Hello,

We run marine camps where groups of children build a robot, test it in the pool and fly it the same week. We need a small tethered underwater drone with fins, because one lesson is how a wing makes force in water. We expect to take 60 kits a year.

The task is to collect empty steel drink cans from a pool 3 m deep. The cans are 53 mm across, about 105 mm tall and 50 g, some standing and some lying. The pilot stands at the edge with 10 m of tether and watches the robot directly. It should swim at 0.3 m/s or more, run 40 minutes at full power on its own 6 V supply, and come to the surface by itself if the drive stops, with or without a can.

It must be sealed to IP68 at 3 m in chlorinated water. The children should be able to see the electronics, and any leak, without opening it. They will haul it in by the tether, so allow a jerk of 100 N, aft or upward. They will set it down on tiles, and their fingers must be safe near it.

Without its tether it must fit our storage boxes, 600 x 500 x 200 mm inside, and weigh no more than 3 kg. A damaged drive must be replaceable at the camp with hand tools.

It plugs into our existing hand controller, which has four wires: START, RUN, ground and DATA. The start button ties START to RUN. The stop button is normally closed and ties RUN to ground.

The kits will be made by a small prototype firm. It has milling, turning, laser cutting, thermoforming, sheet-metal work, resin casting, 3D printing in several materials and circuit board assembly, and buys standard parts from the usual catalogues.

Regards,
Camp equipment coordinator

**Design reasoning**

**What the water asks for**

At 3 m the outside pressure is 0.3 bar, or 0.03 N/mm². A 50 g steel can displaces about 6 g of water, so it weighs 0.43 N submerged. To surface unpowered with a can the robot must float light by more than that, so its mass equals its displacement less about 70 grams. The 3 kg limit is therefore also a limit of 3 litres on everything I draw. The worst mechanical load is the 100 N jerk on the tether, which is four times the robot's weight.

**Where the thrust points**

The obvious layout has two thrusters ahead and two vertical. It would hover and lift a can straight up. I take a drag area of 0.043 m² for bow, hull, guards and loose cables. At 0.3 m/s that needs ½ x 1000 x 0.3² x 0.043 = 1.9 N. A 40 mm propeller on a small 6 V motor should give about 0.87 N, so two give 1.7 N and miss the speed. Four pointing along the hull give 3.5 N and about 0.4 m/s.

So all four lie fore and aft, one above and one below each wing, 65 mm apart in height and 356 mm across. Port against starboard turns the robot. Upper against lower pitches it, and it dives along its wings, which is the lesson the camp wants. I estimate 10 degrees bow down with the upper pair alone, and 20 with the lower pair half astern. The price is that it cannot hover.

**A flat frame with the hull on top**

A tube frame would be easy to build but gives no lifting surface. I use 3 mm ABS sheet, laser-cut: a deck, and two side plates that slide into it by halving slots and lock to printed corner blocks. A 1.5 mm spine cemented along the deck stiffens the tail. At 60 a year a forming tool for each panel is not worth making.

Each wing is bent up 15 degrees at the root. Flat, it would clear the lower guard by only 0.5 mm; at 15 degrees it clears the lower guard by 2.1 mm and the upper by 2.7 mm. Two tenons place it in the side plate, its flange is cemented under the deck, and bent ABS stays brace its front, where there is no deck to lap.

**Keeping the hull dry**

A printed hull has a possible leak path at every layer, and a box cemented from sheet has one at every seam. I mill the hull from one ABS block: a box 198 x 106 x 54 mm with 4 mm walls, and a 228 x 130 mm flange at its rim. The PG9 glands decide the wall: 7 mm of thread behind the face, less a 2.8 mm locknut, leaves 4.2 mm. The floor is 9 mm so that the deck's five M4 inserts can be blind. Between them it drops to 4 mm and gathers any leak below the electronics.

The lid is 6 mm clear acrylic. As a strip spanning 100 mm it carries 0.03 x 100²/8 = 37.5 N mm per mm, which is 6 MPa. Twelve M3 screws at about 50 mm pitch pull it down on steel spacers, so a child cannot over-squeeze the 2 mm EPDM gasket. A 0.6 mm bead on the rim, inside the screws, does the sealing.

Every cable sheath ends in resin inside its gland, so a cut cable does not flood the hull. The sixth gland is spare. It takes a hand pump for the leak test and otherwise holds a relief valve.

**Thrusters**

A gearbox would add a second set of bearings to keep dry, so I drive direct. Full thrust takes 3.6 mN m at 3,800 rpm: 3.1 for the propeller and 0.5 for the seal. A brushed size 370 motor is rated 4.3 mN m. The controller holds it to 65% duty, so a blocked motor gives 10 mN m, and it is shut off after half a second. The motor's own bearings carry the 0.87 N of thrust.

The lip seal runs on the motor's hardened shaft, right beside its bearing, where runout is least. The housing is turned from acetal, which hardly swells in water, with seal seat and motor pilot cut true to each other. An O-ring seals the end cap. Propellers are resin-printed for thin, smooth blades; guards, grilles, clamps and cradles are filament-printed ABS. Right- and left-hand propellers balance the torque.

**Cans, tether and trim**

A gripper would need another sealed drive. Two 20 x 20 x 3 mm magnets on the bow need none. They sit 57 mm above the lower guards' lowest point, so they meet a standing can near its middle with the robot level. A lying can is only 53 mm high and needs the 20 degree dive. I estimate 3 N of pull on a thin can wall, and 1.2 N held by the friction of an anti-slip film, against 0.43 N.

The tether takes two turns round a printed bollard on the deck. At a friction of 0.2 they divide the pull by e^(0.2 x 4π) = 12, so 8 N of the 100 reaches the clip, which grips the cable ahead of the gland. The cable is chosen to weigh nothing in water, since 10 m of ordinary cable would upset the trim.

Trim is by stainless discs under the deck. Each has 1.2 cm³ of steel and is worth 0.08 N in water. A slotted ballast plate under the tail slides to set the pitch.

**Electronics**

Five AA NiMH cells give 6 V and 2 Ah. One board carries the fuse, main switch, controller and four motor bridges. The main switch is held on through the RUN wire, so the stop button or a parted tether cuts all drives.

**Building and mending it**

Thrusters are finished on the bench: lead potted in the cap, motor soldered, both slid into the housing, then seal, shaft, guard, propeller and front grille. The frame is slotted and cemented, the thrusters go on, the hull is screwed down from below, the tether is wound on, the plugs go in and the lid closes last. A thruster comes off with its cradle by two screws. Its lead is spliced to the tail in the gland, so a swap also means opening the lid, pulling a plug and withdrawing that gland.

**Check against the brief**

- Box: met. The rigid parts measure 400 x 513 x 130 mm, and about 440 x 513 x 130 with the lead loops; the span lies along the box's 600 mm.
- Mass, 3 kg: met on paper. The design figure is 2 kg; my itemised estimate with cables and trim is nearer 2.4 kg. To be weighed.
- Speed, 0.3 m/s: to be tested; 0.4 expected before the loss in the thrusters' grilles, which may take up to (3.5 - 1.9) / 3.5 = 46% of the thrust.
- Running time, 40 minutes: expected on rated capacity, 2 Ah / 2.3 A = 52 minutes. But cells are rated at 0.4 A, so their curve at 2.3 A has to show the 1.53 Ah needed. A worn pack is to be tested.
- IP68 at 3 m: stresses are low, 6 MPa in the lid against some 70 for acrylic, and 0.03 x 56²/8 x 6/4² = 4.4 MPa in the thin floor against some 40 for ABS; sealing to be tested on every kit. The pump reaches only the hull, so the thrusters need a soak, for a time that the camp has yet to name.
- Chlorinated water: to be tested, above all on the magnets' nickel plating and the motors' 420 stainless shafts, which resist chlorine less well than the 316 parts. If these pit, the magnets need an epoxy coat and the shafts another steel.
- Seeing inside: met for the electronics, through the clear lid. The floor's pocket alone would hide up to 108 x 56 x 5 mm, or 30 cm³, under tray and board until the robot is tipped on its side. So a strip of paper that colours when wet stands on the pocket's floor, across 40 of its 56 mm, and comes up through the tray between board and pack. Water has 5 + 2 = 7 mm to climb in it, and paper lifts water by centimetres. How small a leak colours it is to be tested.
- Jerk of 100 N: I estimate about 20 MPa in the deck, against some 40 for ABS; to be tested. Its holes and slots, and the upward pull on the bollard's cheek, must be worked out first.
- Picking up cans: to be tested, the lying ones above all. A thruster lead looped in front of the magnets could get in the way, so each upper thruster's cable goes to the front gland on its own side. It is about 210 mm long from thruster to gland, and would need 125 + 111 = 236 mm to reach the magnet.
- Surfacing unpowered: expected, empty and with a can; the rise with a can is to be tested. With three more discs a side the robot would be only 0.2 N light, and 0.3 N heavy with a can at 3 m. Without them 0.2 + 6 x 0.08 - 0.43 leaves 0.25 N upward with a can, and 0.19 N at 3 m. That is 19 g in some 2.4 kg, and taking off all four discs adds only 0.32 N, so mass and displacement have to be summed piece by piece before release. The grilles' screws weigh 0.03 N in water, and the short leads to the front glands save about as much. The price is that the robot stays down only under way. Empty, it is 0.68 N light, and at 20 degrees the thrusters press down with only (2 - 1) x 0.87 x sin 20° = 0.3 N, less what the grilles cost. So the can test has to be done under way, from the surface down, to show that the wings do the rest.
- Fingers: met. The ring alone guards only the blade tips. A blocked blade pushes with no more than 10 mN m / 20 mm = 0.5 N, but at 3,800 rpm its tip strikes at 8 m/s. So both ends of the ring have a grille. Its gaps are 4 mm at most, against some 8 mm for a child's finger, and the blades lie at least 5 mm behind its outer face. The speed test has to show what thrust the grilles cost.
- Setting down on tiles: the lower guards land first. I expect them to bear it, but not a 10 cm drop on a hard floor. This stays open: they need rubber feet, which aren't in the model yet, and I have to ask the camp what drop to allow for.
- Drive replacement with hand tools: met only with a spare thruster that comes with its lead, tail and potted gland ready-made, and slow, for the reason above. That spare has still to be added to the kit.
- Hand controller: all four wires are used as given. The plug at the controller's end and the program that reads DATA are still to be made, so this is to be tested.
- Built by children within the week: not shown. Potting, soldering and cementing have to be shared out between firm and camp, and the rest timed.

One nuisance remains. The cells may give off gas, so they are charged outside the hull, which means twelve lid screws and a fresh leak check each time. A cell run flat can gas in the closed hull too, so the valve in the sixth gland opens outward at 0.1 bar. It is out of the hull during the pump test, which is therefore not held to that pressure. Before it goes back, the pump has to try it backward at 0.3 bar.

design.py (build123d, millimetres) builds the pieces and their assembly, and ends with product, the parts list, where each made piece names the folder of its shop programs. Its other words: bodies: what moves as one, the first standing still; joins: how the copies of a body hold; joints: a tree, each at 0 in the pose drawn; cables: drawn only; order: each copy with the way it comes from, and how far; show: about six seconds of the product at work; yearly: how many are made in a year; spec: the ratings, loads, sizes and flows of such a product; drives: what moves each axis; tools: tool points with their payload; balances: it walks, flies, swims or balances. Part 1 of 2:

FILE: design.py
"""Tethered teaching ROV: a sealed hull on a flat deck, two side plates with four caged thrusters, two fixed wings and a magnet bow.
x runs aft, y to starboard, z up."""
import math

from build123d import *


BASE = (Align.CENTER, Align.CENTER, Align.MIN)
HANG = (Align.CENTER, Align.CENTER, Align.MAX)
SIDES = (-1, 1)  # port, starboard
M3_CLEAR, M4_CLEAR, ST29_CLEAR, ST22_CLEAR = 3.4, 4.5, 3.2, 2.5
ST29_PILOT, ST22_PILOT = 2.3, 1.75  # ISO 7049 tapping screws 2.9 and 2.2
M3_WASHER, M4_WASHER = 0.5, 0.8

# Deck and spine
SHEET = 3  # deck, side plates, wings and bow
MID_Z = 60  # middle of the deck
DECK_LOW, DECK_TOP = MID_Z - SHEET / 2, MID_Z + SHEET / 2
SLOT = SHEET + 0.35
DECK_HALF, LEDGE_FRONT, LEDGE_REAR, LEDGE_R = 166, -128, 48, 16
TAIL_END, TAIL_HALF, TAIL_R = 217, 54, 3
TAIL_WAIST, WAIST_R = (130, 62), 250
TAIL_ROOT_Y, ROOT_R = 92, 36
LAP_X = -40  # where the slots of deck and side plate meet
SPINE_T, SPINE_HALF, SPINE_FRONT = 1.5, 53, -156

# Side plates: a fish, mirrored about the deck
SIDE_IN = 146
SIDE_OUT = SIDE_IN + SHEET
HUMP_H, HUMP_FRONT, HUMP_REAR, HUMP_R = 56, -104, -55, 16
NOSE_SLOPE, NOSE_X, NOSE_R = 45, -152, 4
TIP_X, TIP_R = 57, 7
LOCK_X, LOCK_UP = (-108, -24), 5.5  # screws into the corner blocks
BLOCK_L, BLOCK_W, BLOCK_H, BLOCK_PITCH, BLOCK_PILOT = 24, 7, 10, 16, 7.5

# Bow
BOW_FRONT, BOW_R, BOW_ARC, BOW_H = -165, 360, 43, 45
BOW_CENTRE, BOW_IN = BOW_FRONT + BOW_R, BOW_R - SHEET
BOW_TAB, MORTISE_ARC = 40, 6.5  # the deck's tenon under the middle pad
PAD_T, MID_PAD_ARC, END_PAD_ARC, END_PAD_H, END_PAD_Z = 1, 11, 6.5, 25, 58
STRAP_AT, BOW_STRAP_W, BOW_STRAP_FOOT = 17, 18, 38
BLOCK_MAGNET, BLOCK_MAGNET_T, BLOCK_MAGNET_AT, BLOCK_MAGNET_Z = 20, 3, 8.6, 57
STRIP_T, STRIP_R = 1, 1  # the white straps and stays: strip and inner bend radius

# Wings
DIHEDRAL, WING_BEND_Y, WING_BEND_R, WING_SPAN = 15, 167, 6, 90
WING_FRONT, WING_REAR, WING_TIP_REAR, WING_ROOT_FRONT, WING_ROOT_Y = -183, 24, -8, -172, 160
WING_R_ROOT, WING_R_FRONT, WING_R_REAR = 22, 20, 36
WING_FLANGE_Y = SIDE_OUT + 0.3  # the flange laps under the deck
TENON_X, TENON_L, TENON_PLAY = (-80, 6), 20, 0.2  # two tenons in the side plate place a wing and carry it while its cement sets
STEEL_T = 1.9
WEIGHT_W, WEIGHT_L, WEIGHT_X, WEIGHT_S = 18, 50, (-168, -135), 54
ROOT_STRAP_X, ROOT_STRAP_W, ROOT_STRAP_Y = -6, 36, 155
REAR_STRAP_X, REAR_STRAP_W, REAR_STRAP_UP, REAR_STRAP_OUT = 23, 18, 8, 15
STAY_W, STAY_FOOT = 19, (3, 12)
UPPER_STAY = dict(x=-141, knee=11, tab=(4, 19))  # above the deck's middle: bend at the side plate; above that bend: front and rear edge of the tab
LOWER_STAY = dict(x=-136, knee=-15, tab=(4, 20))

# Hull
PAD_UNDER, PAD_INSET = 1, 4
HULL_Z = DECK_TOP + SPINE_T + PAD_UNDER
HULL_L, HULL_W, HULL_H, HULL_R = 198, 106, 54, 22
WALL, FLOOR = 4, 9
BILGE_X, BILGE_L, BILGE_W, BILGE_R = -14, 108, 56, 12  # between the inserts the floor is as thin as the walls, and gathers a leak
FLANGE_L, FLANGE_W, FLANGE_T, FLANGE_R = 228, 130, 6, 32
BOLT_PITCH, BOLT_SIDE_Y, BOLT_END_X, BOLT_CORNER = 50, 58, 107, (99, 50)
LID_BOLTS = [*[(k * BOLT_PITCH, s * BOLT_SIDE_Y) for s in SIDES for k in (-1, 0, 1)], *[(e * BOLT_END_X, 0) for e in SIDES],
             *[(e * BOLT_CORNER[0], s * BOLT_CORNER[1]) for e in SIDES for s in SIDES]]
LID_T, GASKET_T = 6, 2
GASKET_SHORE = 40  # Shore A, solid sheet, laid with a film of silicone grease; the lid screws are tightened to 0.2 N m
BEAD_W, BEAD_H = 2, 0.6  # a bead round the opening, inside the screws, squeezes the gasket by 25% once flange and lid have given
STOP_D, STOP_GRIP = 7, 0.2  # steel spacers as thick as the gasket sit in its holes: the lid comes up hard on them, and they hold the inserts down
RIM_Z = HULL_Z + HULL_H
LID_Z = RIM_Z + GASKET_T
M3_INSERT, M3_INSERT_L, M4_INSERT, M4_INSERT_L, M4_INSERT_HOLE = 4, 5, 5, 6, 7  # brass heat-set inserts, drawn at the size of the hole that they ask for, d + 1; their knurl is larger
GLAND_PITCH, GLAND_UP, GLAND_HOLE = 55, 28.5, 15.5  # PG9
GLAND_X, GLAND_Z = (-GLAND_PITCH, 0, GLAND_PITCH), HULL_Z + GLAND_UP
KEEL_X, KEEL_PITCH = (50, 86), 24
KEEL_SCREWS = [(x, s * KEEL_PITCH / 2) for x in KEEL_X for s in SIDES]  # hold ballast, deck and hull together
FRONT_SCREW = (-78, 0)
HULL_SCREWS = [*KEEL_SCREWS, FRONT_SCREW]
BALLAST_FRONT, BALLAST_NECK, BALLAST_REAR, BALLAST_W, BLADE_W, BALLAST_R = 37, 144, 209, 36, 98, 5  # a paddle under the tail that levels the robot
BALLAST_SLOT = 14  # sliding it trims the pitch by 2.5 degrees each way
TRIM_X, TRIM_Y, TRIM_D = -16, 72, 29  # discs abreast of the centre of buoyancy, 0.08 N each in water; a screw clamps none to ten, and the kit has four spare
TRIM_N = (3, 1)  # port and starboard, against the weight of bollard and clip; three more on each side would keep a can from floating up
TRIM_SCREWS = [(TRIM_X, s * TRIM_Y) for s in SIDES]
# The tether takes two turns round the bollard's drum, which leave the clip a twelfth of its pull at a friction of 0.2.
# A leg on each side closes an eye with drum, cheek and deck, so no turn can come off; a screw in the drum and one in a leg keep it from turning
BOLLARD_AT, BOLLARD_D, BOLLARD_H, TETHER_TURNS = (20, 104), 24, 15, 2
CHEEK_D, CHEEK_T, CHEEK_ARM, CHEEK_R, LEG_D, EYE_W = 33, 4, 15, 2, 10, 5.5
LEG_Y = (BOLLARD_D + LEG_D) / 2 + EYE_W
BOLLARD_HOLES = [(0, 0), (0, -LEG_Y)]
BOLLARD_SCREWS = [(BOLLARD_AT[0] + x, BOLLARD_AT[1] + y) for x, y in BOLLARD_HOLES]
CLIP_AT, CLIP_D = (-12, 90), 4  # tether clip, a size under the tether's sleeve so that it grips

# Inside the hull
FLOOR_Z = HULL_Z + FLOOR
TRAY_L, TRAY_W, TRAY_T, TRAY_R, TRAY_FOOT, TRAY_PILOT = 182, 78, 2, 12, 3.5, 7
TRAY_SCREWS = [(x, s * 33) for x in (-30, 30) for s in SIDES]
LEAK_X, LEAK_W, LEAK_T, LEAK_FOOT, LEAK_SLOT = 5, 40, 0.3, 5, 1.5  # test paper that stands in the floor's pocket and shows a leak between board and pack
BOSS_D, BOARD_UP = 8, 9
BOARD_X, BOARD_L, BOARD_W, BOARD_T, BOARD_R = -41, 88, 66, 1.6, 3
BOARD_HOLES = [(e * 40, s * 29) for e in SIDES for s in SIDES]
BOARD_Z = FLOOR_Z + BOARD_UP
MOTOR_SOCKETS = [(x, s * 27) for s in SIDES for x in (-14, 18)]
TETHER_SOCKET, BATTERY_SOCKET = (-36, 15.5), (37, 0)
XH_PITCH, XH_W, XH_H, VH_PITCH, VH_W, VH_H, VH_HOLE, PLUG_OUT = 2.5, 5.75, 7, 3.96, 8.5, 10, 1.7, 3  # JST XH and VH
PACK_X, PACK_L, PACK_W, PACK_H, PACK_UP, PACK_PLAY = 50, 73, 52, 15, 4, 1  # five of the largest AA cells side by side, in their sleeve
FENCE_T, FENCE_H, BAR_X, BAR_W, BAR_PITCH, BAR_SQUEEZE = 2, 10, 70, 12, 64, 1.6
CUSHION_T = 5
BAR_UP = PACK_UP + PACK_H + CUSHION_T - BAR_SQUEEZE

# Thrusters. Their z runs from the motor's front face to the propeller, their y away from the side plate
THRUSTER_Y, THRUSTER_UP = 178, 32.5
UPPER_X, LOWER_X = -59, -74  # upper guards face aft, lower ones forward
BODY_D, BORE_D, MOUTH_Z = 27, 24.5, -40.5
MOUTH_D, LEAD_IN_Z = 25.2, (-35.3, -34.4)  # the wider mouth lets the O-ring pass the cap screws' holes uncut
NOSE_D, NOSE_Z, CONE_Z = 21.5, 8, 1
BOSS_BORE, BOSS_DEPTH, GREASE_D, SEAL_D, SEAL_W = 6.5, 2, 5, 7, 4  # rotary shaft seal 2 x 7 x 4
NOSE_SCREW_R, NOSE_PILOT = 7.8, 5.5
MOTOR_D, MOTOR_L, MOTOR_CAP, MOTOR_TABS, TAB_X, MOTOR_SCREW_R = 24.4, 30.8, 2, 3.5, 8, 8.5  # size 370 can, two M3 threads in its front
MOTOR_SHAFT, MOTOR_SHAFT_L, MOTOR_BOSS, MOTOR_BOSS_H = 2, 14, 6.4, 1.7  # the seal runs on this shaft, which is sold hardened and ground
MOTOR_FLAT, MOTOR_FLAT_L = 0.75, 5  # the flat, from the axis; it ends short of the seal, which is slipped over it on a greased foil
NOTCH_W, NOTCH_Z, MOTOR_SCREW_HOLE = 7, 4, 3.2  # seats of the two sealing screws that hold the motor against torque and thrust
SCREW_RING_CORD, SCREW_GROOVE_D, SCREW_GROOVE = 0.8, 5.1, 0.6  # the O-ring under a sealing screw's head
SPIGOT_D, SPIGOT_END, SPIGOT_LEAD_IN = 24.4, -MOTOR_L - 0.3, 0.3
RING_ID, RING_CORD, RING_Z, RING_GROOVE, RING_ROOT = 22, 1.5, -33.1, 2, 22.1  # O-ring 22 x 1.5
# Two M1.6 socket screws are tightened on flats of the cap. Their heads stand in the housing's holes and bear 250 N as pins
LOCK_Z, LOCK_D, LOCK_L, LOCK_SEAT, LOCK_HOLE = -37, 1.6, 4, 11.8, 3.1
LOCK_FLAT, LOCK_CORE, LOCK_TAPPED, LOCK_DRILLED = 3.5, 1.25, 4.6, 5.2
RIM_END, DOME_D, DOME_END, DOME_R, NECK_D, NECK_TIP_D, NECK_END = -42, 24, -49, 9, 11.5, 10, -56.5
RIM_R, NECK_R = 1, 3
TAB_ROOM_D, TAB_ROOM_Z, SLACK_L, SLACK_W, SLACK_Z = 18, -35, 17.5, 9.5, -42.5  # room for the terminals, and for a turn of slack in each core
POT_BORE, POT_Z, BUSH_BORE = 7, -52.5, 5
POT_DEPTH, POT_GRIP = SLACK_Z - POT_Z, 5  # the resin grips so much of the lead's sheath, and covers its end by the rest
BUSH_D, BUSH_H, BUSH_L = 8, 3, POT_Z - NECK_END
SHAFT_D, SHAFT_FROM, HUB_Z, HUB_L, SHAFT_END = 6.5, 8.6, 12.5, 5, 22.5
SHAFT_BORE, SHAFT_LEAD_IN, THREAD_D, THREAD_RELIEF_D, THREAD_RELIEF = 2.05, 0.3, 3, 2.3, 1.3
GRUB_Z, GRUB_D, GRUB_L, GRUB_CORE = 10.6, 2, 2.5, 1.6  # the propeller shaft slips on until it bottoms; an M2 set screw with thread lock holds it on the motor's flat
# Two flats drive the propeller, and bear the lock nut's greatest running torque, 0.43 N m, at 39 MPa. The hub's web lies between the seat's end and the nut
HUB_BORE, HUB_FLATS, HUB_PLAY, HUB_WEB, WEB_HOLE = 6.1, 4.1, 0.14, 1.4, 3.2
HUB_SEAT, SEAT_FLATS, SEAT_Z, SHOULDER_Z = HUB_BORE - HUB_PLAY, HUB_FLATS - HUB_PLAY, HUB_Z - 0.2, HUB_Z + HUB_L - HUB_WEB
TIP_SLOT_W, TIP_SLOT = 0.5, 0.9  # a screwdriver holds the shaft while the nut is run on or off
PROP_HUB_D, PROP_PITCH, BLADES = 12, 15, 2  # the lock nut is only run up snug
BLADE = [(4, 7.5, 2.8), (10, 10, 2.0), (16, 9, 1.4), (20, 5, 1.2)]  # radius, chord, thickness
SLEEVE_D, SLEEVE_Z, CUP_D, CUP_Z, CUP_HOLE, CUP_PLAY = 29.6, -15.5, 22.5, 10, 8, 0.25
GUARD_D, GUARD_BORE, GUARD_FROM, GUARD_TO = 55, 49.5, 7.5, 22.5
GRILLE_GAP, GRILLE_BAR, GRILLE_T, GRILLE_SPOKES, GRILLE_IN = 4, 1.2, 1.6, 8, 0.7  # keeps fingers off the blades at both ends of the ring
GRILLE_RIM, GRILLE_HUB, GRILLE_SCREW_R, GRILLE_EAR, GRILLE_PILOT = 3, 5.2, 27.4, 2.5, 8  # the front one, whose rim holds its bars clear of the shaft's end
STRUTS, STRUT_T, STRUT_ROOT, STRUT_PROUD = 4, 4, (-13, -1), 0.4
STRUT_FLARE, STRUT_BLEND = 4, 1.5  # blends into the ring and into the sleeve
CLAMP_Z, CLAMP_W, CLAMP_T, CLAMP_SCREW, CLAMP_EAR, CLAMP_GAP = (-35, -19.5), 7, 1.5, 18.5, 22, 0.25  # the screws draw the ears down by this gap at most, which pulls each leg with up to 115 N
EAR_T, EAR_SEAT = 4, 6.5
CRADLE_T, CRADLE_Z, CRADLE_HALF, CRADLE_R, SADDLE_Y, SADDLE_PILOT = 5, (-48, 4), 22.5, 5, -8, 8
CRADLE_BACK = SIDE_OUT - THRUSTER_Y
EAR_Y = CRADLE_BACK + EAR_SEAT + CLAMP_GAP

# Cables
LEAD_D, TAIL_D, TETHER_D, CORE_D, STEM_D, SPLICE_D = 2.8, 4.5, 2.8, 1.2, 6, 1.7
STEM_BORE, VALVE_D, VALVE_L = 4, 12, 22  # relief valve on its stem
TETHER_CORES, TETHER_CORE_D = 4, 0.7
CORE_GAP = 0.1
CORE_PITCH = CORE_D + CORE_GAP
BOOT_D, BOOT_ON_SHEATH, BOOT_ON_CORES = (4, 5.3), 8, 5  # on each side of a splice a glue-filled shrink boot shuts the sheath's mouth round the cores' sleeves; lead's and tail's size
GLAND_D, GLAND_THREAD, GLAND_RING, GLAND_AF, GLAND_H, GLAND_HEX = 15.2, 8, 1, 19, 23, 5.5  # PG9
GLAND_NECK, GLAND_SEAL, GLAND_BORE, LOCKNUT_AF, LOCKNUT_T = 15.5, 11.8, 8.8, 18, 2.8  # a thin brass locknut, for the thick wall
SHEATH_END, GLAND_POT = 0, (GLAND_RING - GLAND_THREAD, GLAND_HEX - 0.5)  # each sheath ends in resin inside its gland, so that a leaking cable lets no water into the hull


def polar(radius, degrees):
    return radius * math.cos(math.radians(degrees)), radius * math.sin(math.radians(degrees))


def round_corners(sketch, corners):
    """Fillets the corners {(x, y): radius} of the sketch in work, and their mirror images about x."""
    for (x, y), radius in corners.items():
        fillet([v for v in sketch.vertices() if math.hypot(v.X - x, abs(v.Y) - abs(y)) < 0.01], radius)


def both_sides(half):
    return [*half, *[(x, -y) for x, y in reversed(half)]]


def turned(profile):
    """A solid of revolution about z from (radius, z) points."""
    with BuildPart() as solid:
        with BuildSketch(Plane.XZ):
            Polygon(*profile, align=None)
        revolve(axis=Axis.Z)
    return solid.part


def bent_strip(path, width):
    """White strip bent along a centre line of (y, z) points, centred on x."""
    with BuildPart() as strip:
        with BuildSketch(Plane.YZ):
            with BuildLine():
                FilletPolyline(*path, radius=STRIP_R + STRIP_T / 2)
            trace(line_width=STRIP_T)
        extrude(amount=width / 2, both=True)
    return strip.part


def bow_band(inner, thickness, height, arc):
    """A band that follows the bow: origin in the middle of its hollow face, which looks aft."""
    with BuildPart() as band:
        with BuildSketch(Plane((inner, 0, 0), x_dir=(*polar(-1, -arc / 2), 0), z_dir=(*polar(-1, -arc / 2 - 90), 0))):
            with Locations((inner + thickness / 2, 0)):
                Rectangle(thickness, height)
        revolve(axis=Axis((inner, 0, 0), (0, 0, 1)), revolution_arc=arc)
    return band.part


# ---------------------------------------------------------------- frame

def thruster_screws():
    """(x, height over the deck's middle) of the cradle screws in a side plate."""
    return [(x + way * z, way * THRUSTER_UP) for x, way in ((UPPER_X, 1), (LOWER_X, -1)) for z in CLAMP_Z]


BLOCKS = [(x, s * (SIDE_IN - BLOCK_W / 2)) for s in SIDES for x in LOCK_X]
BLOCK_SCREWS = [(x + e * BLOCK_PITCH / 2, y) for x, y in BLOCKS for e in SIDES]
CLIP_ARM, CLIP_T = 10, 1.2
CLIP_SCREW = (CLIP_AT[0], CLIP_AT[1] + CLIP_ARM)


def make_deck():
    reach, spread = polar(BOW_IN, BOW_ARC / 2)
    bow_end = (BOW_CENTRE - reach, spread)
    half = [bow_end, (LEDGE_FRONT, SIDE_IN - BLOCK_W), (LEDGE_FRONT, DECK_HALF), (LEDGE_REAR, DECK_HALF), (LEDGE_REAR, TAIL_ROOT_Y), TAIL_WAIST, (TAIL_END, TAIL_HALF)]
    with BuildPart() as deck:
        with BuildSketch() as plan:
            with BuildLine():
                Polyline(*both_sides(half))
                ThreePointArc((bow_end[0], -spread), (BOW_CENTRE - BOW_IN, 0), bow_end)
            make_face()
            round_corners(plan, {half[2]: TAIL_R, half[3]: LEDGE_R, half[4]: ROOT_R, half[5]: WAIST_R, half[6]: TAIL_R})
            with Locations((BOW_FRONT + 0.8, 0)):  # tenon into the bow
                Rectangle(2 * SHEET, BOW_TAB, align=(Align.MIN, Align.CENTER))
            with Locations(*[(LAP_X, s * (SIDE_IN + SHEET / 2)) for s in SIDES]):  # halving slots for the side plates
                Rectangle(LEDGE_REAR - LAP_X + 1, SLOT, align=(Align.MIN, Align.CENTER), mode=Mode.SUBTRACT)
            with Locations(*HULL_SCREWS, *TRIM_SCREWS, *BOLLARD_SCREWS, CLIP_SCREW):
                Circle(M4_CLEAR / 2, mode=Mode.SUBTRACT)
            with Locations(*BLOCK_SCREWS):
                Circle(ST29_CLEAR / 2, mode=Mode.SUBTRACT)
        extrude(amount=SHEET)
    return deck.part


def make_spine():
    with BuildPart() as spine:
        with BuildSketch():
            with Locations(((SPINE_FRONT + TAIL_END) / 2, 0)):
                RectangleRounded(TAIL_END - SPINE_FRONT, 2 * SPINE_HALF, TAIL_R)
            with Locations(*HULL_SCREWS):
                Circle(M4_CLEAR / 2, mode=Mode.SUBTRACT)
        extrude(amount=SPINE_T)
    return spine.part


def make_side_plate():
    nose = (NOSE_X, HUMP_H - (HUMP_FRONT - NOSE_X) * math.tan(math.radians(NOSE_SLOPE)))
    rake = math.degrees(math.atan2(HUMP_H, HUMP_REAR - TIP_X) - math.acos(TIP_R / math.hypot(HUMP_H, HUMP_REAR - TIP_X)))
    run, rise = polar(TIP_R, rake)
    half = [(TIP_X + run, rise), (HUMP_REAR, HUMP_H), (HUMP_FRONT, HUMP_H), nose]
    with BuildPart() as plate:
        with BuildSketch() as fish:
            with BuildLine():
                Polyline(*both_sides(half))
                ThreePointArc((TIP_X + run, -rise), (TIP_X + TIP_R, 0), half[0])
            make_face()
            round_corners(fish, {half[1]: HUMP_R, half[2]: HUMP_R, nose: NOSE_R})
            with Locations((LAP_X, 0)):  # halving slot for the deck
                Rectangle(LAP_X - NOSE_X + 1, SLOT, align=(Align.MAX, Align.CENTER), mode=Mode.SUBTRACT)
            with Locations(*[(x, -SHEET) for x in TENON_X]):  # mortises for the wing
                Rectangle(TENON_L + TENON_PLAY, SLOT, mode=Mode.SUBTRACT)
            with Locations(*[(x, SHEET / 2 + LOCK_UP) for x in LOCK_X]):
                Circle(M3_CLEAR / 2, mode=Mode.SUBTRACT)
            with Locations(*thruster_screws()):
                Circle(ST29_CLEAR / 2, mode=Mode.SUBTRACT)
        extrude(amount=SHEET)
    return plate.part


def make_corner_block():
    with BuildPart() as block:
        Box(BLOCK_L, BLOCK_W, BLOCK_H, align=BASE)
        chamfer(block.edges().filter_by(Axis.Y).group_by(Axis.Z)[-1], 2)
        with Locations(Location((0, 0, LOCK_UP), (90, 0, 0))):
            Cylinder(M3_CLEAR / 2, BLOCK_W, mode=Mode.SUBTRACT)
        with GridLocations(BLOCK_PITCH, 0, 2, 1):
            Cylinder(ST29_PILOT / 2, BLOCK_PILOT, align=BASE, mode=Mode.SUBTRACT)
    return block.part


def make_bow():
    with BuildPart() as bow:
        add(bow_band(BOW_IN, SHEET, BOW_H, BOW_ARC))
        add(bow_band(BOW_IN, SHEET, SLOT, MORTISE_ARC), mode=Mode.SUBTRACT)  # mortise for the deck
    return bow.part


def make_middle_pad():
    return bow_band(BOW_R, PAD_T, BOW_H, MID_PAD_ARC)


def make_end_pad():
    return bow_band(BOW_R, PAD_T, END_PAD_H, END_PAD_ARC)


def bow_strap_path():
    """Up the bow's face, over its edge, down inside and along the deck; y runs aft from the bow's hollow face."""
    front, back = -SHEET - PAD_T - STRIP_T / 2, 0.12 + STRIP_T / 2
    top, foot = BOW_H / 2 + STRIP_R + STRIP_T / 2, (SHEET + STRIP_T) / 2
    return [(BOW_STRAP_FOOT, foot), (back, foot), (back, top), (front, top), (front, -BOW_H / 2)]


def make_bow_strap():
    return bent_strip(bow_strap_path(), BOW_STRAP_W)


def on_wing(span, above=0):
    """(y, z) of a point that far out along the wing's upper face; y from the side plate's outer face, z from the deck's middle."""
    y, z = polar(WING_BEND_R - above, DIHEDRAL - 90)
    out, up = polar(span, DIHEDRAL)
    return WING_BEND_Y - SIDE_OUT + y + out, -SHEET / 2 + WING_BEND_R + z + up


def wing_panel():
    """Plan of the raised part of a wing: x, and span from the bend."""
    corners = [(WING_ROOT_FRONT, 0), (WING_REAR, 0), (WING_TIP_REAR, WING_SPAN), (WING_FRONT, WING_SPAN), (WING_FRONT, WING_ROOT_FRONT - WING_FRONT)]
    with BuildSketch() as panel:
        Polygon(*corners, align=None)
        round_corners(panel, {corners[2]: WING_R_REAR, corners[3]: WING_R_FRONT, corners[4]: WING_R_ROOT})
    return panel.sketch


def wing_flange():
    """Plan of the flat root: x, and y from the bend."""
    root, lap = WING_ROOT_Y - WING_BEND_Y, WING_FLANGE_Y - WING_BEND_Y
    with BuildSketch() as flange:
        Polygon((WING_ROOT_FRONT, 0), (WING_ROOT_FRONT - root, root), (LEDGE_FRONT, root), (LEDGE_FRONT, lap), (WING_REAR, lap), (WING_REAR, 0), align=None)
        with Locations(*[(x, lap) for x in TENON_X]):
            Rectangle(TENON_L, WING_FLANGE_Y - SIDE_IN, align=(Align.CENTER, Align.MAX))
        chamfer(flange.vertices().group_by(Axis.Y)[0], 1)
    return flange.sketch


def make_starboard_wing():
    bend = WING_BEND_Y - SIDE_OUT
    with BuildPart() as wing:
        with BuildSketch(Plane((0, bend, -SHEET / 2))):
            add(wing_flange())
        extrude(amount=SHEET, dir=(0, 0, -1))
        revolve(wing.faces().sort_by(Axis.Y)[-1], Axis((0, bend, WING_BEND_R - SHEET / 2), (1, 0, 0)), DIHEDRAL)
        with BuildSketch(Plane((0, *on_wing(0)), x_dir=(1, 0, 0), z_dir=(0, *polar(1, DIHEDRAL + 90)))):
            add(wing_panel())
        extrude(amount=SHEET, dir=(0, *polar(1, DIHEDRAL - 90)))
    return wing.part


def make_port_wing():
    return mirror(make_starboard_wing(), Plane.XZ)


def make_wing_weight():
    with BuildPart() as weight:
        with BuildSketch():
            RectangleRounded(WEIGHT_W, WEIGHT_L, 1)
        extrude(amount=STEEL_T)
    return weight.part


def root_strap_path():
    level = (SHEET + STRIP_T) / 2
    return [(ROOT_STRAP_Y - SIDE_OUT, level), (DECK_HALF - SIDE_OUT + 1, level), on_wing(3, STRIP_T / 2), on_wing(9, STRIP_T / 2)]


def make_root_strap():
    return bent_strip(root_strap_path(), ROOT_STRAP_W)


def rear_strap_path():
    """Along the deck's ledge and up the side plate."""
    level = (SHEET + STRIP_T) / 2
    return [(REAR_STRAP_OUT, level), (STRIP_T / 2, level), (STRIP_T / 2, REAR_STRAP_UP)]


def make_rear_strap():
    return bent_strip(rear_strap_path(), REAR_STRAP_W)


def stay_path(x, knee, tab):
    """From the foot on the wing, up or down to the side plate, and along it."""
    above = STRIP_T / 2 if knee > 0 else -SHEET - STRIP_T / 2
    return [on_wing(STAY_FOOT[1], above), on_wing(STAY_FOOT[0], above), (STRIP_T / 2, knee), (STRIP_T / 2, knee + math.copysign(tab[1], knee))]


def stay(x, knee, tab):
    short, long = (knee + math.copysign(t, knee) for t in tab)
    with BuildPart() as brace:
        add(bent_strip(stay_path(x, knee, tab), STAY_W))
        with BuildSketch(Plane.XZ):  # the tab follows the side plate's nose
            Polygon((-STAY_W / 2, short), (tab[1] - tab[0] - STAY_W / 2, long), (-STAY_W / 2, long), align=None)
        extrude(amount=2 * STRIP_T, both=True, mode=Mode.SUBTRACT)
    return brace.part


def make_upper_stay_starboard():
    return stay(**UPPER_STAY)


def make_upper_stay_port():
    return mirror(stay(**UPPER_STAY), Plane.XZ)


def make_lower_stay_starboard():
    return stay(**LOWER_STAY)


def make_lower_stay_port():
    return mirror(stay(**LOWER_STAY), Plane.XZ)


def make_ballast_plate():
    half = [(BALLAST_FRONT, BALLAST_W / 2), (BALLAST_NECK, BALLAST_W / 2), (BALLAST_NECK, BLADE_W / 2), (BALLAST_REAR, BLADE_W / 2)]
    with BuildPart() as plate:
        with BuildSketch() as paddle:
            Polygon(*both_sides(half)[::-1], align=None)
            fillet(paddle.vertices(), BALLAST_R)
            with Locations(*KEEL_SCREWS):
                SlotCenterToCenter(BALLAST_SLOT, M4_CLEAR, mode=Mode.SUBTRACT)
        extrude(amount=STEEL_T)
    return plate.part


def make_trim_weight():
    return make_ring(M4_CLEAR, TRIM_D, STEEL_T)


def make_tether_bollard():
    with BuildPart() as bollard:
        with BuildSketch(Plane.XY.offset(BOLLARD_H)) as cheek:
            Circle(CHEEK_D / 2)
            SlotCenterToCenter(2 * LEG_Y, CHEEK_ARM, rotation=90)
            fillet(cheek.vertices().filter_by_position(Axis.Y, -CHEEK_D / 2, CHEEK_D / 2).filter_by(lambda v: abs(v.Y) > 1), LEG_D / 2)
        extrude(amount=CHEEK_T)
        fillet(bollard.edges().group_by(Axis.Z)[0], CHEEK_R)  # the tether bears here when it is hauled upward
        chamfer(bollard.edges().group_by(Axis.Z)[-1], 0.5)
        Cylinder(BOLLARD_D / 2, BOLLARD_H, align=BASE)
        with GridLocations(0, 2 * LEG_Y, 1, 2):
            Cylinder(LEG_D / 2, BOLLARD_H, align=BASE)
        with Locations(*BOLLARD_HOLES):
            Hole(M4_CLEAR / 2)
    return bollard.part


# ---------------------------------------------------------------- hull

def make_hull():
    with BuildPart() as hull:
        with BuildSketch():
            RectangleRounded(HULL_L, HULL_W, HULL_R)
        extrude(amount=HULL_H)
        with BuildSketch(Plane.XY.offset(HULL_H)):
            RectangleRounded(FLANGE_L, FLANGE_W, FLANGE_R)
        extrude(amount=-FLANGE_T)
        with BuildSketch(Plane.XY.offset(HULL_H)):
            RectangleRounded(HULL_L - 2 * (WALL - BEAD_W), HULL_W - 2 * (WALL - BEAD_W), HULL_R - WALL + BEAD_W)
        extrude(amount=BEAD_H)
        with BuildSketch(Plane.XY.offset(FLOOR)):
            RectangleRounded(HULL_L - 2 * WALL, HULL_W - 2 * WALL, HULL_R - WALL)
        extrude(amount=HULL_H, mode=Mode.SUBTRACT)
        with BuildSketch(Plane((BILGE_X, 0, WALL))):
            RectangleRounded(BILGE_L, BILGE_W, BILGE_R)
        extrude(amount=FLOOR, mode=Mode.SUBTRACT)
        with Locations(*[(x, y, HULL_H) for x, y in LID_BOLTS]):
            Hole(M3_INSERT / 2, FLANGE_T)
        with Locations(*[Location((x, 0, GLAND_UP), (90, 0, 0)) for x in GLAND_X]):
            Cylinder(GLAND_HOLE / 2, HULL_W + 2, mode=Mode.SUBTRACT)
        with Locations(*HULL_SCREWS):  # blind, so that the floor stays tight
            Cylinder(M4_INSERT / 2, M4_INSERT_HOLE, align=BASE, mode=Mode.SUBTRACT)
        with Locations(*[(x, y, FLOOR) for x, y in TRAY_SCREWS]):
            Cylinder(ST29_PILOT / 2, TRAY_PILOT, align=HANG, mode=Mode.SUBTRACT)
    return hull.part


def make_hull_pad():
    with BuildPart() as pad:
        with BuildSketch():
            RectangleRounded(HULL_L - 2 * PAD_INSET, HULL_W - 2 * PAD_INSET, HULL_R - PAD_INSET)
            with Locations(*HULL_SCREWS):
                Circle(M4_CLEAR / 2, mode=Mode.SUBTRACT)
        extrude(amount=PAD_UNDER)
    return pad.part


def make_gasket():
    with BuildPart() as gasket:
        with BuildSketch():
            RectangleRounded(FLANGE_L, FLANGE_W, FLANGE_R)
            RectangleRounded(HULL_L - 2 * WALL, HULL_W - 2 * WALL, HULL_R - WALL, mode=Mode.SUBTRACT)
            with Locations(*LID_BOLTS):
                Circle((STOP_D - STOP_GRIP) / 2, mode=Mode.SUBTRACT)
        extrude(amount=GASKET_T)
    return gasket.part


def make_lid():
    with BuildPart() as lid:
        with BuildSketch():
            RectangleRounded(FLANGE_L, FLANGE_W, FLANGE_R)
        extrude(amount=LID_T)
        with Locations(*[(x, y, LID_T) for x, y in LID_BOLTS]):
            Hole(M3_CLEAR / 2)
    return lid.part


BAR_SCREWS = [(BAR_X, s * BAR_PITCH / 2) for s in SIDES]
BOARD_SCREWS = [(BOARD_X + x, y) for x, y in BOARD_HOLES]


def make_tray():
    with BuildPart() as tray:
        with BuildSketch():
            RectangleRounded(TRAY_L, TRAY_W, TRAY_R)
            with Locations((BOARD_X, 0), (PACK_X, 0)):  # a leak drains below board and pack
                with GridLocations(20, 0, 3, 1):
                    SlotOverall(PACK_W - 10, 12, rotation=90, mode=Mode.SUBTRACT)
            with Locations((LEAK_X, 0)):  # for the leak strip
                Rectangle(LEAK_SLOT, LEAK_W + 2, mode=Mode.SUBTRACT)
        extrude(amount=TRAY_T)
        with Locations(*[(x, y, TRAY_FOOT) for x, y in TRAY_SCREWS]):
            Cylinder(BOSS_D / 2, TRAY_FOOT, align=HANG)
            Hole(ST29_CLEAR / 2)
        with BuildSketch():  # fence round the pack, open toward the board for its leads
            with Locations((PACK_X, 0)):
                RectangleRounded(PACK_L + PACK_PLAY + 2 * FENCE_T, PACK_W + PACK_PLAY + 2 * FENCE_T, FENCE_T)
                Rectangle(PACK_L + PACK_PLAY, PACK_W + PACK_PLAY, mode=Mode.SUBTRACT)
            with Locations((PACK_X - PACK_L / 2, 0)):
                Rectangle(4 * FENCE_T, 16, mode=Mode.SUBTRACT)
        extrude(amount=FENCE_H)
        with Locations((PACK_X, 0)):  # ribs under the pack
            with GridLocations(20, 0, 4, 1):
                Box(3, PACK_W + 2, PACK_UP, align=BASE)
        for screws, height, hole, depth in ((BOARD_SCREWS, BOARD_UP, ST29_PILOT, BOARD_UP), (BAR_SCREWS, BAR_UP, M3_INSERT, M3_INSERT_L + 1.5)):
            with Locations(*[(x, y, height) for x, y in screws]):
                Cylinder(BOSS_D / 2, height, align=HANG)
                Hole(hole / 2, depth)
    return tray.part


def make_battery_bar():
    with BuildPart() as bar:
        with BuildSketch():
            SlotCenterToCenter(BAR_PITCH, BAR_W, rotation=90)
            with GridLocations(0, BAR_PITCH, 1, 2):
                Circle(M3_CLEAR / 2, mode=Mode.SUBTRACT)
        extrude(amount=SHEET)
    return bar.part


def make_battery_cushion():
    with BuildPart() as cushion:
        with BuildSketch():
            RectangleRounded(BAR_W, PACK_W - 5, 1)
        extrude(amount=CUSHION_T)
    return cushion.part


def make_control_board():
    with BuildPart() as board:
        with BuildSketch():
            RectangleRounded(BOARD_L, BOARD_W, BOARD_R)
            with Locations(*BOARD_HOLES):
                Circle(ST29_CLEAR / 2, mode=Mode.SUBTRACT)
            with Locations(BATTERY_SOCKET), GridLocations(0, VH_PITCH, 1, 2):
                Circle(VH_HOLE / 2, mode=Mode.SUBTRACT)
        extrude(amount=BOARD_T)
    return board.part


# ---------------------------------------------------------------- thruster

def make_motor_housing():
    r, bore = BODY_D / 2, BORE_D / 2
    with BuildPart() as housing:
        add(turned([(MOUTH_D / 2 + 0.15, MOUTH_Z), (r, MOUTH_Z), (r, CONE_Z), (NOSE_D / 2, NOSE_Z),
                    (SEAL_D / 2 + 0.3, NOSE_Z), (SEAL_D / 2, NOSE_Z - 0.6), (SEAL_D / 2, NOSE_Z - SEAL_W),  # seal seat with its lead-in
                    (GREASE_D / 2, NOSE_Z - SEAL_W), (GREASE_D / 2, BOSS_DEPTH), (BOSS_BORE / 2, BOSS_DEPTH), (BOSS_BORE / 2, 0),  # grease pocket, and pilot for the motor's boss
                    (bore, 0), (bore, LEAD_IN_Z[1]), (MOUTH_D / 2, LEAD_IN_Z[0]), (MOUTH_D / 2, MOUTH_Z + 0.4)]))  # lead-in for the O-ring
        with Locations(Location((0, 0, LOCK_Z), (90, 0, 0))):
            Cylinder(LOCK_HOLE / 2, BODY_D + 2, mode=Mode.SUBTRACT)
        with Locations(*[(s * NOSE_SCREW_R, 0, NOSE_Z) for s in SIDES]):
            Cylinder(ST22_PILOT / 2, NOSE_PILOT, align=HANG, mode=Mode.SUBTRACT)
        with BuildSketch(Plane.XY.offset(NOTCH_Z)):
            with Locations(*[(0, s * (MOTOR_SCREW_R + NOTCH_W / 2)) for s in SIDES]):
                SlotCenterToCenter(NOTCH_W, NOTCH_W, rotation=90)
        extrude(amount=NOSE_Z, mode=Mode.SUBTRACT)
        with Locations(*[(0, s * MOTOR_SCREW_R, NOTCH_Z) for s in SIDES]):
            Hole(MOTOR_SCREW_HOLE / 2, NOTCH_Z + 1)
    return housing.part


def end_cap_section():
    """Half the cap's section, as (radius, z)."""
    spigot, groove = SPIGOT_D / 2, (RING_Z - RING_GROOVE / 2, RING_Z + RING_GROOVE / 2)
    with BuildSketch() as section:
        with BuildLine():
            Polyline((NECK_D / 2, DOME_END), (NECK_TIP_D / 2, NECK_END), (BUSH_BORE / 2, NECK_END), (BUSH_BORE / 2, POT_Z), (POT_BORE / 2, POT_Z),
                     (POT_BORE / 2, TAB_ROOM_Z), (TAB_ROOM_D / 2, TAB_ROOM_Z), (TAB_ROOM_D / 2, SPIGOT_END), (spigot - SPIGOT_LEAD_IN, SPIGOT_END), (spigot, SPIGOT_END - SPIGOT_LEAD_IN),
                     (spigot, groove[1]), (RING_ROOT / 2, groove[1]), (RING_ROOT / 2, groove[0]), (spigot, groove[0]),
                     (spigot, MOUTH_Z), (BODY_D / 2, MOUTH_Z), (BODY_D / 2, RIM_END), (DOME_D / 2, RIM_END))
            RadiusArc((DOME_D / 2, RIM_END), (NECK_D / 2, DOME_END), DOME_R)
        make_face()
        round_corners(section, {(BODY_D / 2, RIM_END): RIM_R, (NECK_D / 2, DOME_END): NECK_R})
    return section.sketch


def make_end_cap():
    with BuildPart() as cap:
        with BuildSketch(Plane.XZ):
            add(end_cap_section())
        revolve(axis=Axis.Z)
        with BuildSketch(Plane.XY.offset(SLACK_Z)):
            SlotOverall(SLACK_L, SLACK_W)
        extrude(amount=TAB_ROOM_Z - SLACK_Z, mode=Mode.SUBTRACT)
        with Locations(*[Location((0, s * LOCK_SEAT, LOCK_Z), (-90 * s, 0, 0)) for s in SIDES]):
            Box(SPIGOT_D, LOCK_FLAT, 2, align=BASE, mode=Mode.SUBTRACT)
            Cylinder(LOCK_D / 2, LOCK_TAPPED, align=HANG, mode=Mode.SUBTRACT)
            Cylinder(LOCK_CORE / 2, LOCK_DRILLED, align=HANG, mode=Mode.SUBTRACT)
    return cap.part


def make_propeller_shaft():
    collar, bore, hub, thread, shoulder = SHAFT_D / 2, SHAFT_BORE / 2, HUB_SEAT / 2, THREAD_D / 2, SHOULDER_Z
    with BuildPart() as shaft:
        add(turned([(bore + SHAFT_LEAD_IN, SHAFT_FROM), (collar, SHAFT_FROM), (collar, SEAT_Z),
                    (hub, SEAT_Z), (hub, shoulder), (THREAD_RELIEF_D / 2, shoulder), (THREAD_RELIEF_D / 2, shoulder + THREAD_RELIEF),
                    (thread, shoulder + THREAD_RELIEF), (thread, SHAFT_END - 0.35), (thread - 0.35, SHAFT_END),  # M3
                    (0, SHAFT_END), (0, MOTOR_SHAFT_L), (bore, MOTOR_SHAFT_L), (bore, SHAFT_FROM + SHAFT_LEAD_IN)]))
        with Locations((0, 0, SEAT_Z)), GridLocations(0, SEAT_FLATS + SHAFT_D, 1, 2):  # drive flats
            Box(SHAFT_D, SHAFT_D, HUB_L, align=BASE, mode=Mode.SUBTRACT)
        with Locations((0, 0, SHAFT_END)):  # screwdriver slot
            Box(SHAFT_D, TIP_SLOT_W, TIP_SLOT, align=HANG, mode=Mode.SUBTRACT)
        with Locations(Location((0, 0, GRUB_Z), (0, -90, 0))):  # M2
            Cylinder(GRUB_D / 2, SHAFT_D, align=BASE, mode=Mode.SUBTRACT)
    return shaft.part


def make_right_propeller():
    with BuildPart() as blade:
        for radius, chord, thickness in BLADE:
            with BuildSketch(Plane.YZ.offset(radius)):
                Ellipse(chord / 2, thickness / 2, rotation=math.degrees(math.atan(PROP_PITCH / (2 * math.pi * radius))))
        loft()
    with BuildPart() as propeller:
        Cylinder(PROP_HUB_D / 2, HUB_L)
        chamfer(propeller.edges().filter_by(GeomType.CIRCLE), 0.4)
        with PolarLocations(0, BLADES):
            add(blade.part)
        with BuildSketch(Plane.XY.offset(HUB_L / 2 - HUB_WEB)):  # pocket with two flats
            Circle(HUB_BORE / 2)
            Rectangle(PROP_HUB_D, HUB_FLATS, mode=Mode.INTERSECT)
        extrude(amount=-HUB_L, mode=Mode.SUBTRACT)
        chamfer(propeller.faces().filter_by(Plane.XY).sort_by(Axis.Z)[0].inner_wires()[0].edges(), SHAFT_LEAD_IN)
        Hole(WEB_HOLE / 2)
    return propeller.part


def make_left_propeller():
    return mirror(make_right_propeller(), Plane.XZ)


def guard_strut():
    """A strut along +x; it runs on over the ring as a low rib."""
    root, ring, inner, side = SLEEVE_D / 2 - 0.5, GUARD_D / 2, GUARD_BORE / 2 + 0.5, STRUT_T / 2
    with BuildPart() as cone:  # what the struts are cut from
        add(turned([(root, STRUT_ROOT[0]), (ring + STRUT_PROUD, GUARD_FROM), (ring + STRUT_PROUD, GUARD_TO - 1), (inner, GUARD_TO - 1), (inner, GUARD_FROM + 6), (root, STRUT_ROOT[1])]))
    with BuildPart() as strut:
        with BuildSketch(Plane.YZ) as flare:
            with Locations((0, GUARD_FROM)):
                Rectangle(STRUT_T, GUARD_D)
                Rectangle(STRUT_T + 2 * STRUT_FLARE + 1, 1, align=(Align.CENTER, Align.MIN))
            round_corners(flare, {(s * side, GUARD_FROM): STRUT_FLARE for s in SIDES})
        extrude(amount=ring - 0.3)
        with BuildSketch(Plane.XY.offset(SLEEVE_Z)) as plan:
            Circle(SLEEVE_D / 2 - 0.1)
            Rectangle(ring + 1, STRUT_T, align=(Align.MIN, Align.CENTER))
            fillet(plan.vertices().filter_by_position(Axis.X, 1, ring), STRUT_BLEND)
            Rectangle(GUARD_D + 2, STRUT_T + 2 * STRUT_BLEND, align=(Align.MIN, Align.CENTER), mode=Mode.INTERSECT)
        extrude(amount=GUARD_TO - SLEEVE_Z)
        add(cone.part, mode=Mode.INTERSECT)
    return strut.part


def finger_bars(rings, root):
    """Sketch of a grille: rings inward from the guard's bore, and spokes from the root into the guard's ring."""
    tip = GUARD_BORE / 2 + 1.2
    with BuildSketch() as bars:
        for k in range(1, rings + 1):
            inner = GUARD_BORE / 2 - k * (GRILLE_GAP + GRILLE_BAR)
            Circle(inner + GRILLE_BAR)
            Circle(inner, mode=Mode.SUBTRACT)
        with PolarLocations((root + tip) / 2, GRILLE_SPOKES):
            Rectangle(tip - root, GRILLE_BAR)
    return bars.sketch


def make_guard():
    sleeve, bore, ring = SLEEVE_D / 2, BODY_D / 2 + CUP_PLAY, GUARD_D / 2
    strut = guard_strut()
    with BuildPart() as guard:
        with Locations((0, 0, GUARD_FROM)):
            Cylinder(ring, GUARD_TO - GUARD_FROM, align=BASE)
            Cylinder(GUARD_BORE / 2, GUARD_TO - GUARD_FROM, align=BASE, mode=Mode.SUBTRACT)
        chamfer(guard.edges().filter_by(GeomType.CIRCLE), 0.5)
        add(turned([(bore + 0.3, SLEEVE_Z), (sleeve, SLEEVE_Z), (sleeve, CONE_Z + 1), (CUP_D / 2, CUP_Z), (CUP_HOLE / 2, CUP_Z),  # cup over the nose
                    (CUP_HOLE / 2, NOSE_Z), (NOSE_D / 2 + CUP_PLAY, NOSE_Z), (bore, CONE_Z), (bore, SLEEVE_Z + 0.5)]))
        with PolarLocations(0, STRUTS, start_angle=45):
            add(strut)
        with Locations(*[(s * NOSE_SCREW_R, 0, CUP_Z) for s in SIDES]):
            Hole(ST22_CLEAR / 2, CUP_Z - NOSE_Z)
        with BuildSketch(Plane.XY.offset(GUARD_FROM + GRILLE_IN)):  # rear grille, between cup and ring
            add(finger_bars(2, CUP_D / 2 - 0.3))
        extrude(amount=GRILLE_T)
        with Locations((0, 0, GUARD_TO)), PolarLocations(GRILLE_SCREW_R, 2, start_angle=45):  # bosses for the front grille's screws
            Cylinder(GRILLE_EAR, GUARD_TO - GUARD_FROM, align=HANG)
            Cylinder(ST22_PILOT / 2, GRILLE_PILOT, align=HANG, mode=Mode.SUBTRACT)
    return guard.part


def make_grille():
    """Front grille; two screws free it, so that the propeller can be changed."""
    with BuildPart() as cover:
        with BuildSketch():
            Circle(GUARD_D / 2 - 0.5)
            with PolarLocations(GRILLE_SCREW_R, 2, start_angle=45):
                Circle(GRILLE_EAR)
            Circle(GUARD_BORE / 2, mode=Mode.SUBTRACT)
        extrude(amount=GRILLE_RIM)
        with BuildSketch(Plane.XY.offset(GRILLE_RIM - GRILLE_T)):
            add(finger_bars(3, GRILLE_HUB - 1))
            Circle(GRILLE_HUB)
        extrude(amount=GRILLE_T)
        with PolarLocations(GRILLE_SCREW_R, 2, start_angle=45):
            Cylinder(ST22_CLEAR / 2, 3 * GRILLE_RIM, mode=Mode.SUBTRACT)
    return cover.part


def make_clamp():
    r = BODY_D / 2
    with BuildPart() as clamp:
        with BuildSketch() as section:
            with BuildLine():
                right = [(r + CLAMP_T, 0), (r + CLAMP_T, EAR_Y + EAR_T), (CLAMP_EAR, EAR_Y + EAR_T), (CLAMP_EAR, EAR_Y), (r, EAR_Y), (r, 0)]
                Polyline(*right)
                Polyline(*[(-x, y) for x, y in right])
                CenterArc((0, 0), r, 0, 180)
                CenterArc((0, 0), r + CLAMP_T, 0, 180)
            make_face()
            fillet([v for v in section.vertices() if abs(abs(v.X) - r - CLAMP_T) < 0.01 and v.Y < -1], 1)
        extrude(amount=CLAMP_W / 2, both=True)
        with Locations(*[Location((s * CLAMP_SCREW, EAR_Y, 0), (90, 0, 0)) for s in SIDES]):
            Cylinder(ST22_CLEAR / 2, 3 * EAR_T, mode=Mode.SUBTRACT)
    return clamp.part


def make_cradle():
    back = Plane((0, CRADLE_BACK, 0), x_dir=(0, 0, 1), z_dir=(0, 1, 0))
    with BuildPart() as cradle:
        with BuildSketch(back):
            with Locations((sum(CRADLE_Z) / 2, 0)):
                RectangleRounded(CRADLE_Z[1] - CRADLE_Z[0], 2 * CRADLE_HALF, CRADLE_R)
        extrude(amount=CRADLE_T)
        with BuildSketch(back):  # seats for the clamps' ears
            with Locations(*[(z, 0) for z in CLAMP_Z]):
                Rectangle(CLAMP_W, 2 * CRADLE_HALF)
        extrude(amount=EAR_SEAT)
        with BuildSketch(back):  # a saddle under each clamp
            with Locations(*[(z, 0) for z in CLAMP_Z]):
                Rectangle(CLAMP_W, BODY_D - 0.6)
        extrude(amount=SADDLE_Y - CRADLE_BACK)
        Cylinder(BODY_D / 2, -2 * CRADLE_Z[0], mode=Mode.SUBTRACT)
        with BuildSketch(back):
            with Locations(*[(z, 0) for z in CLAMP_Z]):
                Circle(ST29_PILOT / 2)
            with Locations(*[(z, s * CLAMP_SCREW) for z in CLAMP_Z for s in SIDES]):
                Circle(ST22_PILOT / 2)
        extrude(amount=SADDLE_PILOT, mode=Mode.SUBTRACT)
    return cradle.part


# ---------------------------------------------------------------- bought parts

def make_screw(d, length, head_d, head_h, kind):
    """ISO 4762 "cap", ISO 7045 "pan", ISO 7049 "tapping", ISO 7380 "button"."""
    tip = (0.1 * d, 0.8 * d) if kind == "tapping" else (0.38 * d, 0.12 * d)
    with BuildPart() as screw:
        Cylinder(head_d / 2, head_h, align=BASE)
        fillet(screw.edges().sort_by(Axis.Z)[-1], head_h * {"cap": 0.1, "button": 0.85}.get(kind, 0.55))
        add(turned([(0, 0), (0, -length), (tip[0], -length), (d / 2, tip[1] - length), (d / 2, 0)]))
        with BuildSketch(Plane.XY.offset(head_h)):
            if kind in ("cap", "button"):
                RegularPolygon(min(1.25, 0.47 * d), 6, major_radius=False)
            else:
                Rectangle(0.5 * head_d, 0.12 * head_d)
                Rectangle(0.12 * head_d, 0.5 * head_d)
        extrude(amount=-0.55 * head_h, mode=Mode.SUBTRACT)
    return screw.part


def make_set_screw():
    with BuildPart() as screw:  # ISO 4026 M2
        Cylinder(GRUB_D / 2, GRUB_L, align=HANG)
        chamfer(screw.edges().sort_by(Axis.Z)[0], 0.24)
        with BuildSketch():
            RegularPolygon(0.45, 6, major_radius=False)
        extrude(amount=-1, mode=Mode.SUBTRACT)
    return screw.part


def make_sealing_screw():
    with BuildPart() as screw:
        add(make_screw(3, 6, 6, 2.4, "pan"))
        add(make_ring(3, SCREW_GROOVE_D, SCREW_GROOVE), mode=Mode.SUBTRACT)
    return screw.part


def make_ring(bore, outside, height, align=BASE):
    with BuildPart() as ring:
        Cylinder(outside / 2, height, align=align)
        Cylinder(bore / 2, height, align=align, mode=Mode.SUBTRACT)
    return ring.part


def hexagon(flats, z, height):
    with BuildPart() as prism:
        with Locations((0, 0, z)):
            Cylinder(0.578 * flats, height, align=BASE)
        chamfer(prism.faces().sort_by(Axis.Z)[-1].edges(), 0.05 * flats)
        with BuildSketch(Plane.XY.offset(z)):
            RegularPolygon(flats / 2, 6, major_radius=False)
        extrude(amount=height, mode=Mode.INTERSECT)
    return prism.part


def make_lock_nut(d, flats, height):
    with BuildPart() as nut:  # ISO 10511
        add(hexagon(flats, 0, 0.8 * d))
        Cylinder(0.47 * flats, height, align=BASE)
        fillet(nut.edges().sort_by(Axis.Z)[-1], 0.4)
        Cylinder(d / 2, height, align=BASE, mode=Mode.SUBTRACT)
    return nut.part


def make_o_ring(bore, cord):
    with BuildPart() as ring:
        Torus((bore + cord) / 2, cord / 2)
    return ring.part


def make_motor():
    with BuildPart() as motor:
        Cylinder(MOTOR_D / 2, MOTOR_L - MOTOR_CAP, align=HANG)  # steel can
        fillet(motor.faces().sort_by(Axis.Z)[-1].edges(), 0.9)
        Cylinder(MOTOR_D / 2 - 0.5, MOTOR_L, align=HANG)  # brush cap
        Cylinder(MOTOR_BOSS / 2, MOTOR_BOSS_H, align=BASE)
        chamfer(motor.faces().sort_by(Axis.Z)[-1].edges(), 0.3)
        Cylinder(MOTOR_SHAFT / 2 + 0.02, 2 * MOTOR_BOSS_H + 2, mode=Mode.SUBTRACT)
        with GridLocations(0, 2 * MOTOR_SCREW_R, 1, 2):
            Cylinder(1.5, 3, align=HANG, mode=Mode.SUBTRACT)  # M3
        with Locations((0, 0, -MOTOR_L)):
            Cylinder(MOTOR_BOSS / 2, MOTOR_TABS / 2, align=HANG)  # rear bearing
            with GridLocations(2 * TAB_X, 0, 2, 1):
                Box(0.4, 2.4, MOTOR_TABS, align=HANG)  # terminals
    return motor.part


def make_motor_shaft():
    with BuildPart() as shaft:
        with Locations((0, 0, MOTOR_SHAFT_L)):
            Cylinder(MOTOR_SHAFT / 2, MOTOR_SHAFT_L + MOTOR_BOSS_H + 0.9, align=HANG)
        chamfer(shaft.edges().group_by(Axis.Z)[-1], 0.2)
        with Locations((-MOTOR_FLAT, 0, MOTOR_SHAFT_L)):
            Box(MOTOR_SHAFT, MOTOR_SHAFT, MOTOR_FLAT_L, align=(Align.MAX, Align.CENTER, Align.MAX), mode=Mode.SUBTRACT)
    return shaft.part

def make_capacitor():
    with BuildPart() as capacitor:
        with BuildSketch():
            Polygon((0.2 - TAB_X, 0.6), (-1.5, 6), (1.5, 6), (TAB_X - 0.2, 0.6), (TAB_X - 0.2, 1.2), (1.7, 6.5), (-1.7, 6.5), (0.2 - TAB_X, 1.2), align=None)
        extrude(amount=0.25, both=True)
        with Locations((0, 6.3)):
            Box(4, 3, 2.4)
    return capacitor.part


def make_shaft_seal():
    """Its sprung lip faces the water, at +z, and grease lies between that and the second lip. Both are drawn as they sit; the rubber shell has its press allowance."""
    r, out = MOTOR_SHAFT / 2, SEAL_D / 2 + 0.1
    return turned([(r + 0.6, 0), (out - 0.3, 0), (out, 0.4), (out, SEAL_W), (out - 0.7, SEAL_W), (out - 0.7, 1.1), (r + 1.1, 1.1),
                   (r + 1.3, SEAL_W - 0.3), (r + 0.7, SEAL_W - 0.3), (r, SEAL_W - 1), (r, SEAL_W - 1.3), (r + 0.6, 1.6), (r + 0.6, 0.9), (r, 0.5), (r, 0.3)])


def make_cable_bush():
    with BuildPart() as bush:
        Cylinder(BUSH_D / 2, BUSH_H, align=HANG)
        fillet(bush.edges().sort_by(Axis.Z)[0], 1.5)
        Cylinder(BUSH_BORE / 2 + 0.2, BUSH_L, align=BASE)
        chamfer(bush.edges().sort_by(Axis.Z)[-1], 0.5)
        Cylinder(LEAD_D / 2, 2 * BUSH_L, mode=Mode.SUBTRACT)
    return bush.part


def make_gland_body():
    r, top, end = GLAND_D / 2, 0.66 * GLAND_H, GLAND_RING - GLAND_THREAD
    with BuildPart() as body:
        add(hexagon(GLAND_AF, GLAND_RING, GLAND_HEX - GLAND_RING))
        add(turned([(0, end), (r - 0.7, end), (r, end + 0.7), (r, GLAND_RING + 0.5), (GLAND_NECK / 2, GLAND_RING + 0.5), (GLAND_NECK / 2, top), (0, top)]))
        Cylinder(GLAND_BORE / 2, 2 * GLAND_H, mode=Mode.SUBTRACT)
        with Locations((0, 0, GLAND_HEX)):
            Cylinder(GLAND_SEAL / 2, GLAND_H, align=BASE, mode=Mode.SUBTRACT)
    return body.part


def make_gland_seal():
    """The insert, drawn tightened on its cable, and the ring under the hexagon."""
    with BuildPart() as seal:
        add(turned([(TAIL_D / 2, GLAND_HEX), (GLAND_SEAL / 2, GLAND_HEX), (GLAND_SEAL / 2, 0.7 * GLAND_H), (GLAND_BORE / 2 + 0.2, 0.93 * GLAND_H), (TAIL_D / 2, 0.93 * GLAND_H)]))
        add(make_ring(GLAND_D, GLAND_AF, GLAND_RING))
    return seal.part


def make_gland_dome():
    low, mouth, neck = GLAND_HEX + 1, GLAND_BORE / 2 + 0.3, GLAND_NECK / 2 + 0.05
    with BuildPart() as nut:
        add(hexagon(GLAND_AF, low, 0.64 * GLAND_H - low))
        with BuildSketch(Plane.XZ):
            with BuildLine():
                Polyline((mouth + 0.5, GLAND_H), (0, GLAND_H), (0, low), (0.48 * GLAND_AF, low), (0.48 * GLAND_AF, 0.7 * GLAND_H))
                RadiusArc((0.48 * GLAND_AF, 0.7 * GLAND_H), (mouth + 0.5, GLAND_H), -0.42 * GLAND_AF)
            make_face()
        revolve(axis=Axis.Z)
        add(turned([(0, low - 1), (neck, low - 1), (neck, 0.67 * GLAND_H), (GLAND_SEAL / 2, 0.7 * GLAND_H + 0.1), (mouth, 0.93 * GLAND_H), (mouth, GLAND_H + 1), (0, GLAND_H + 1)]), mode=Mode.SUBTRACT)
    return nut.part


def make_gland_locknut():
    with BuildPart() as nut:
        add(hexagon(LOCKNUT_AF, WALL, LOCKNUT_T), rotation=(180, 0, 0))
        Cylinder(GLAND_D / 2, 2 * GLAND_H, mode=Mode.SUBTRACT)
    return nut.part


def make_gland_potting():
    """Resin round a sheath's end and the cores that leave it, which are bared and tinned there, and round the tether's aramid yarn, which is fanned out in it; drawn with one slot for the cores"""
    with BuildPart() as resin:
        with Locations((0, 0, GLAND_POT[0])):
            Cylinder(GLAND_BORE / 2, GLAND_POT[1] - GLAND_POT[0], align=BASE)
        with Locations((0, 0, SHEATH_END)):
            Cylinder(TAIL_D / 2, GLAND_H, align=BASE, mode=Mode.SUBTRACT)
        with BuildSketch():
            SlotCenterToCenter(2 * CORE_PITCH, CORE_PITCH)
        extrude(amount=GLAND_H, both=True, mode=Mode.SUBTRACT)
    return resin.part


def make_relief_valve():
    """Lets gas out through the spare gland and no water in, drawn shut; a hand pump's 6 mm hose takes its place for the leak test before a dive."""
    with BuildPart() as valve:
        Cylinder(STEM_D / 2, GLAND_H, align=BASE)
        with Locations((0, 0, GLAND_H)):
            Cylinder(VALVE_D / 2, VALVE_L, align=BASE)
        fillet(valve.edges().group_by(Axis.Z)[-1], 1)
        Cylinder(STEM_BORE / 2, GLAND_H, align=BASE, mode=Mode.SUBTRACT)
    return valve.part


def make_leak_strip():
    """Folded test paper: its foot lies on the tray, its leg stands on the floor of the hull's pocket."""
    with BuildPart() as strip:
        Box(LEAK_FOOT, LEAK_W, LEAK_T, align=(Align.MIN, Align.CENTER, Align.MIN))
        Box(LEAK_T, LEAK_W, TRAY_T + FLOOR - WALL, align=(Align.MIN, Align.CENTER, Align.MAX))
    return strip.part


def make_block_magnet():
    with BuildPart() as magnet:
        Box(BLOCK_MAGNET_T, BLOCK_MAGNET, BLOCK_MAGNET, align=(Align.MAX, Align.CENTER, Align.CENTER))
        fillet(magnet.edges().filter_by(Axis.X), 0.5)
    return magnet.part
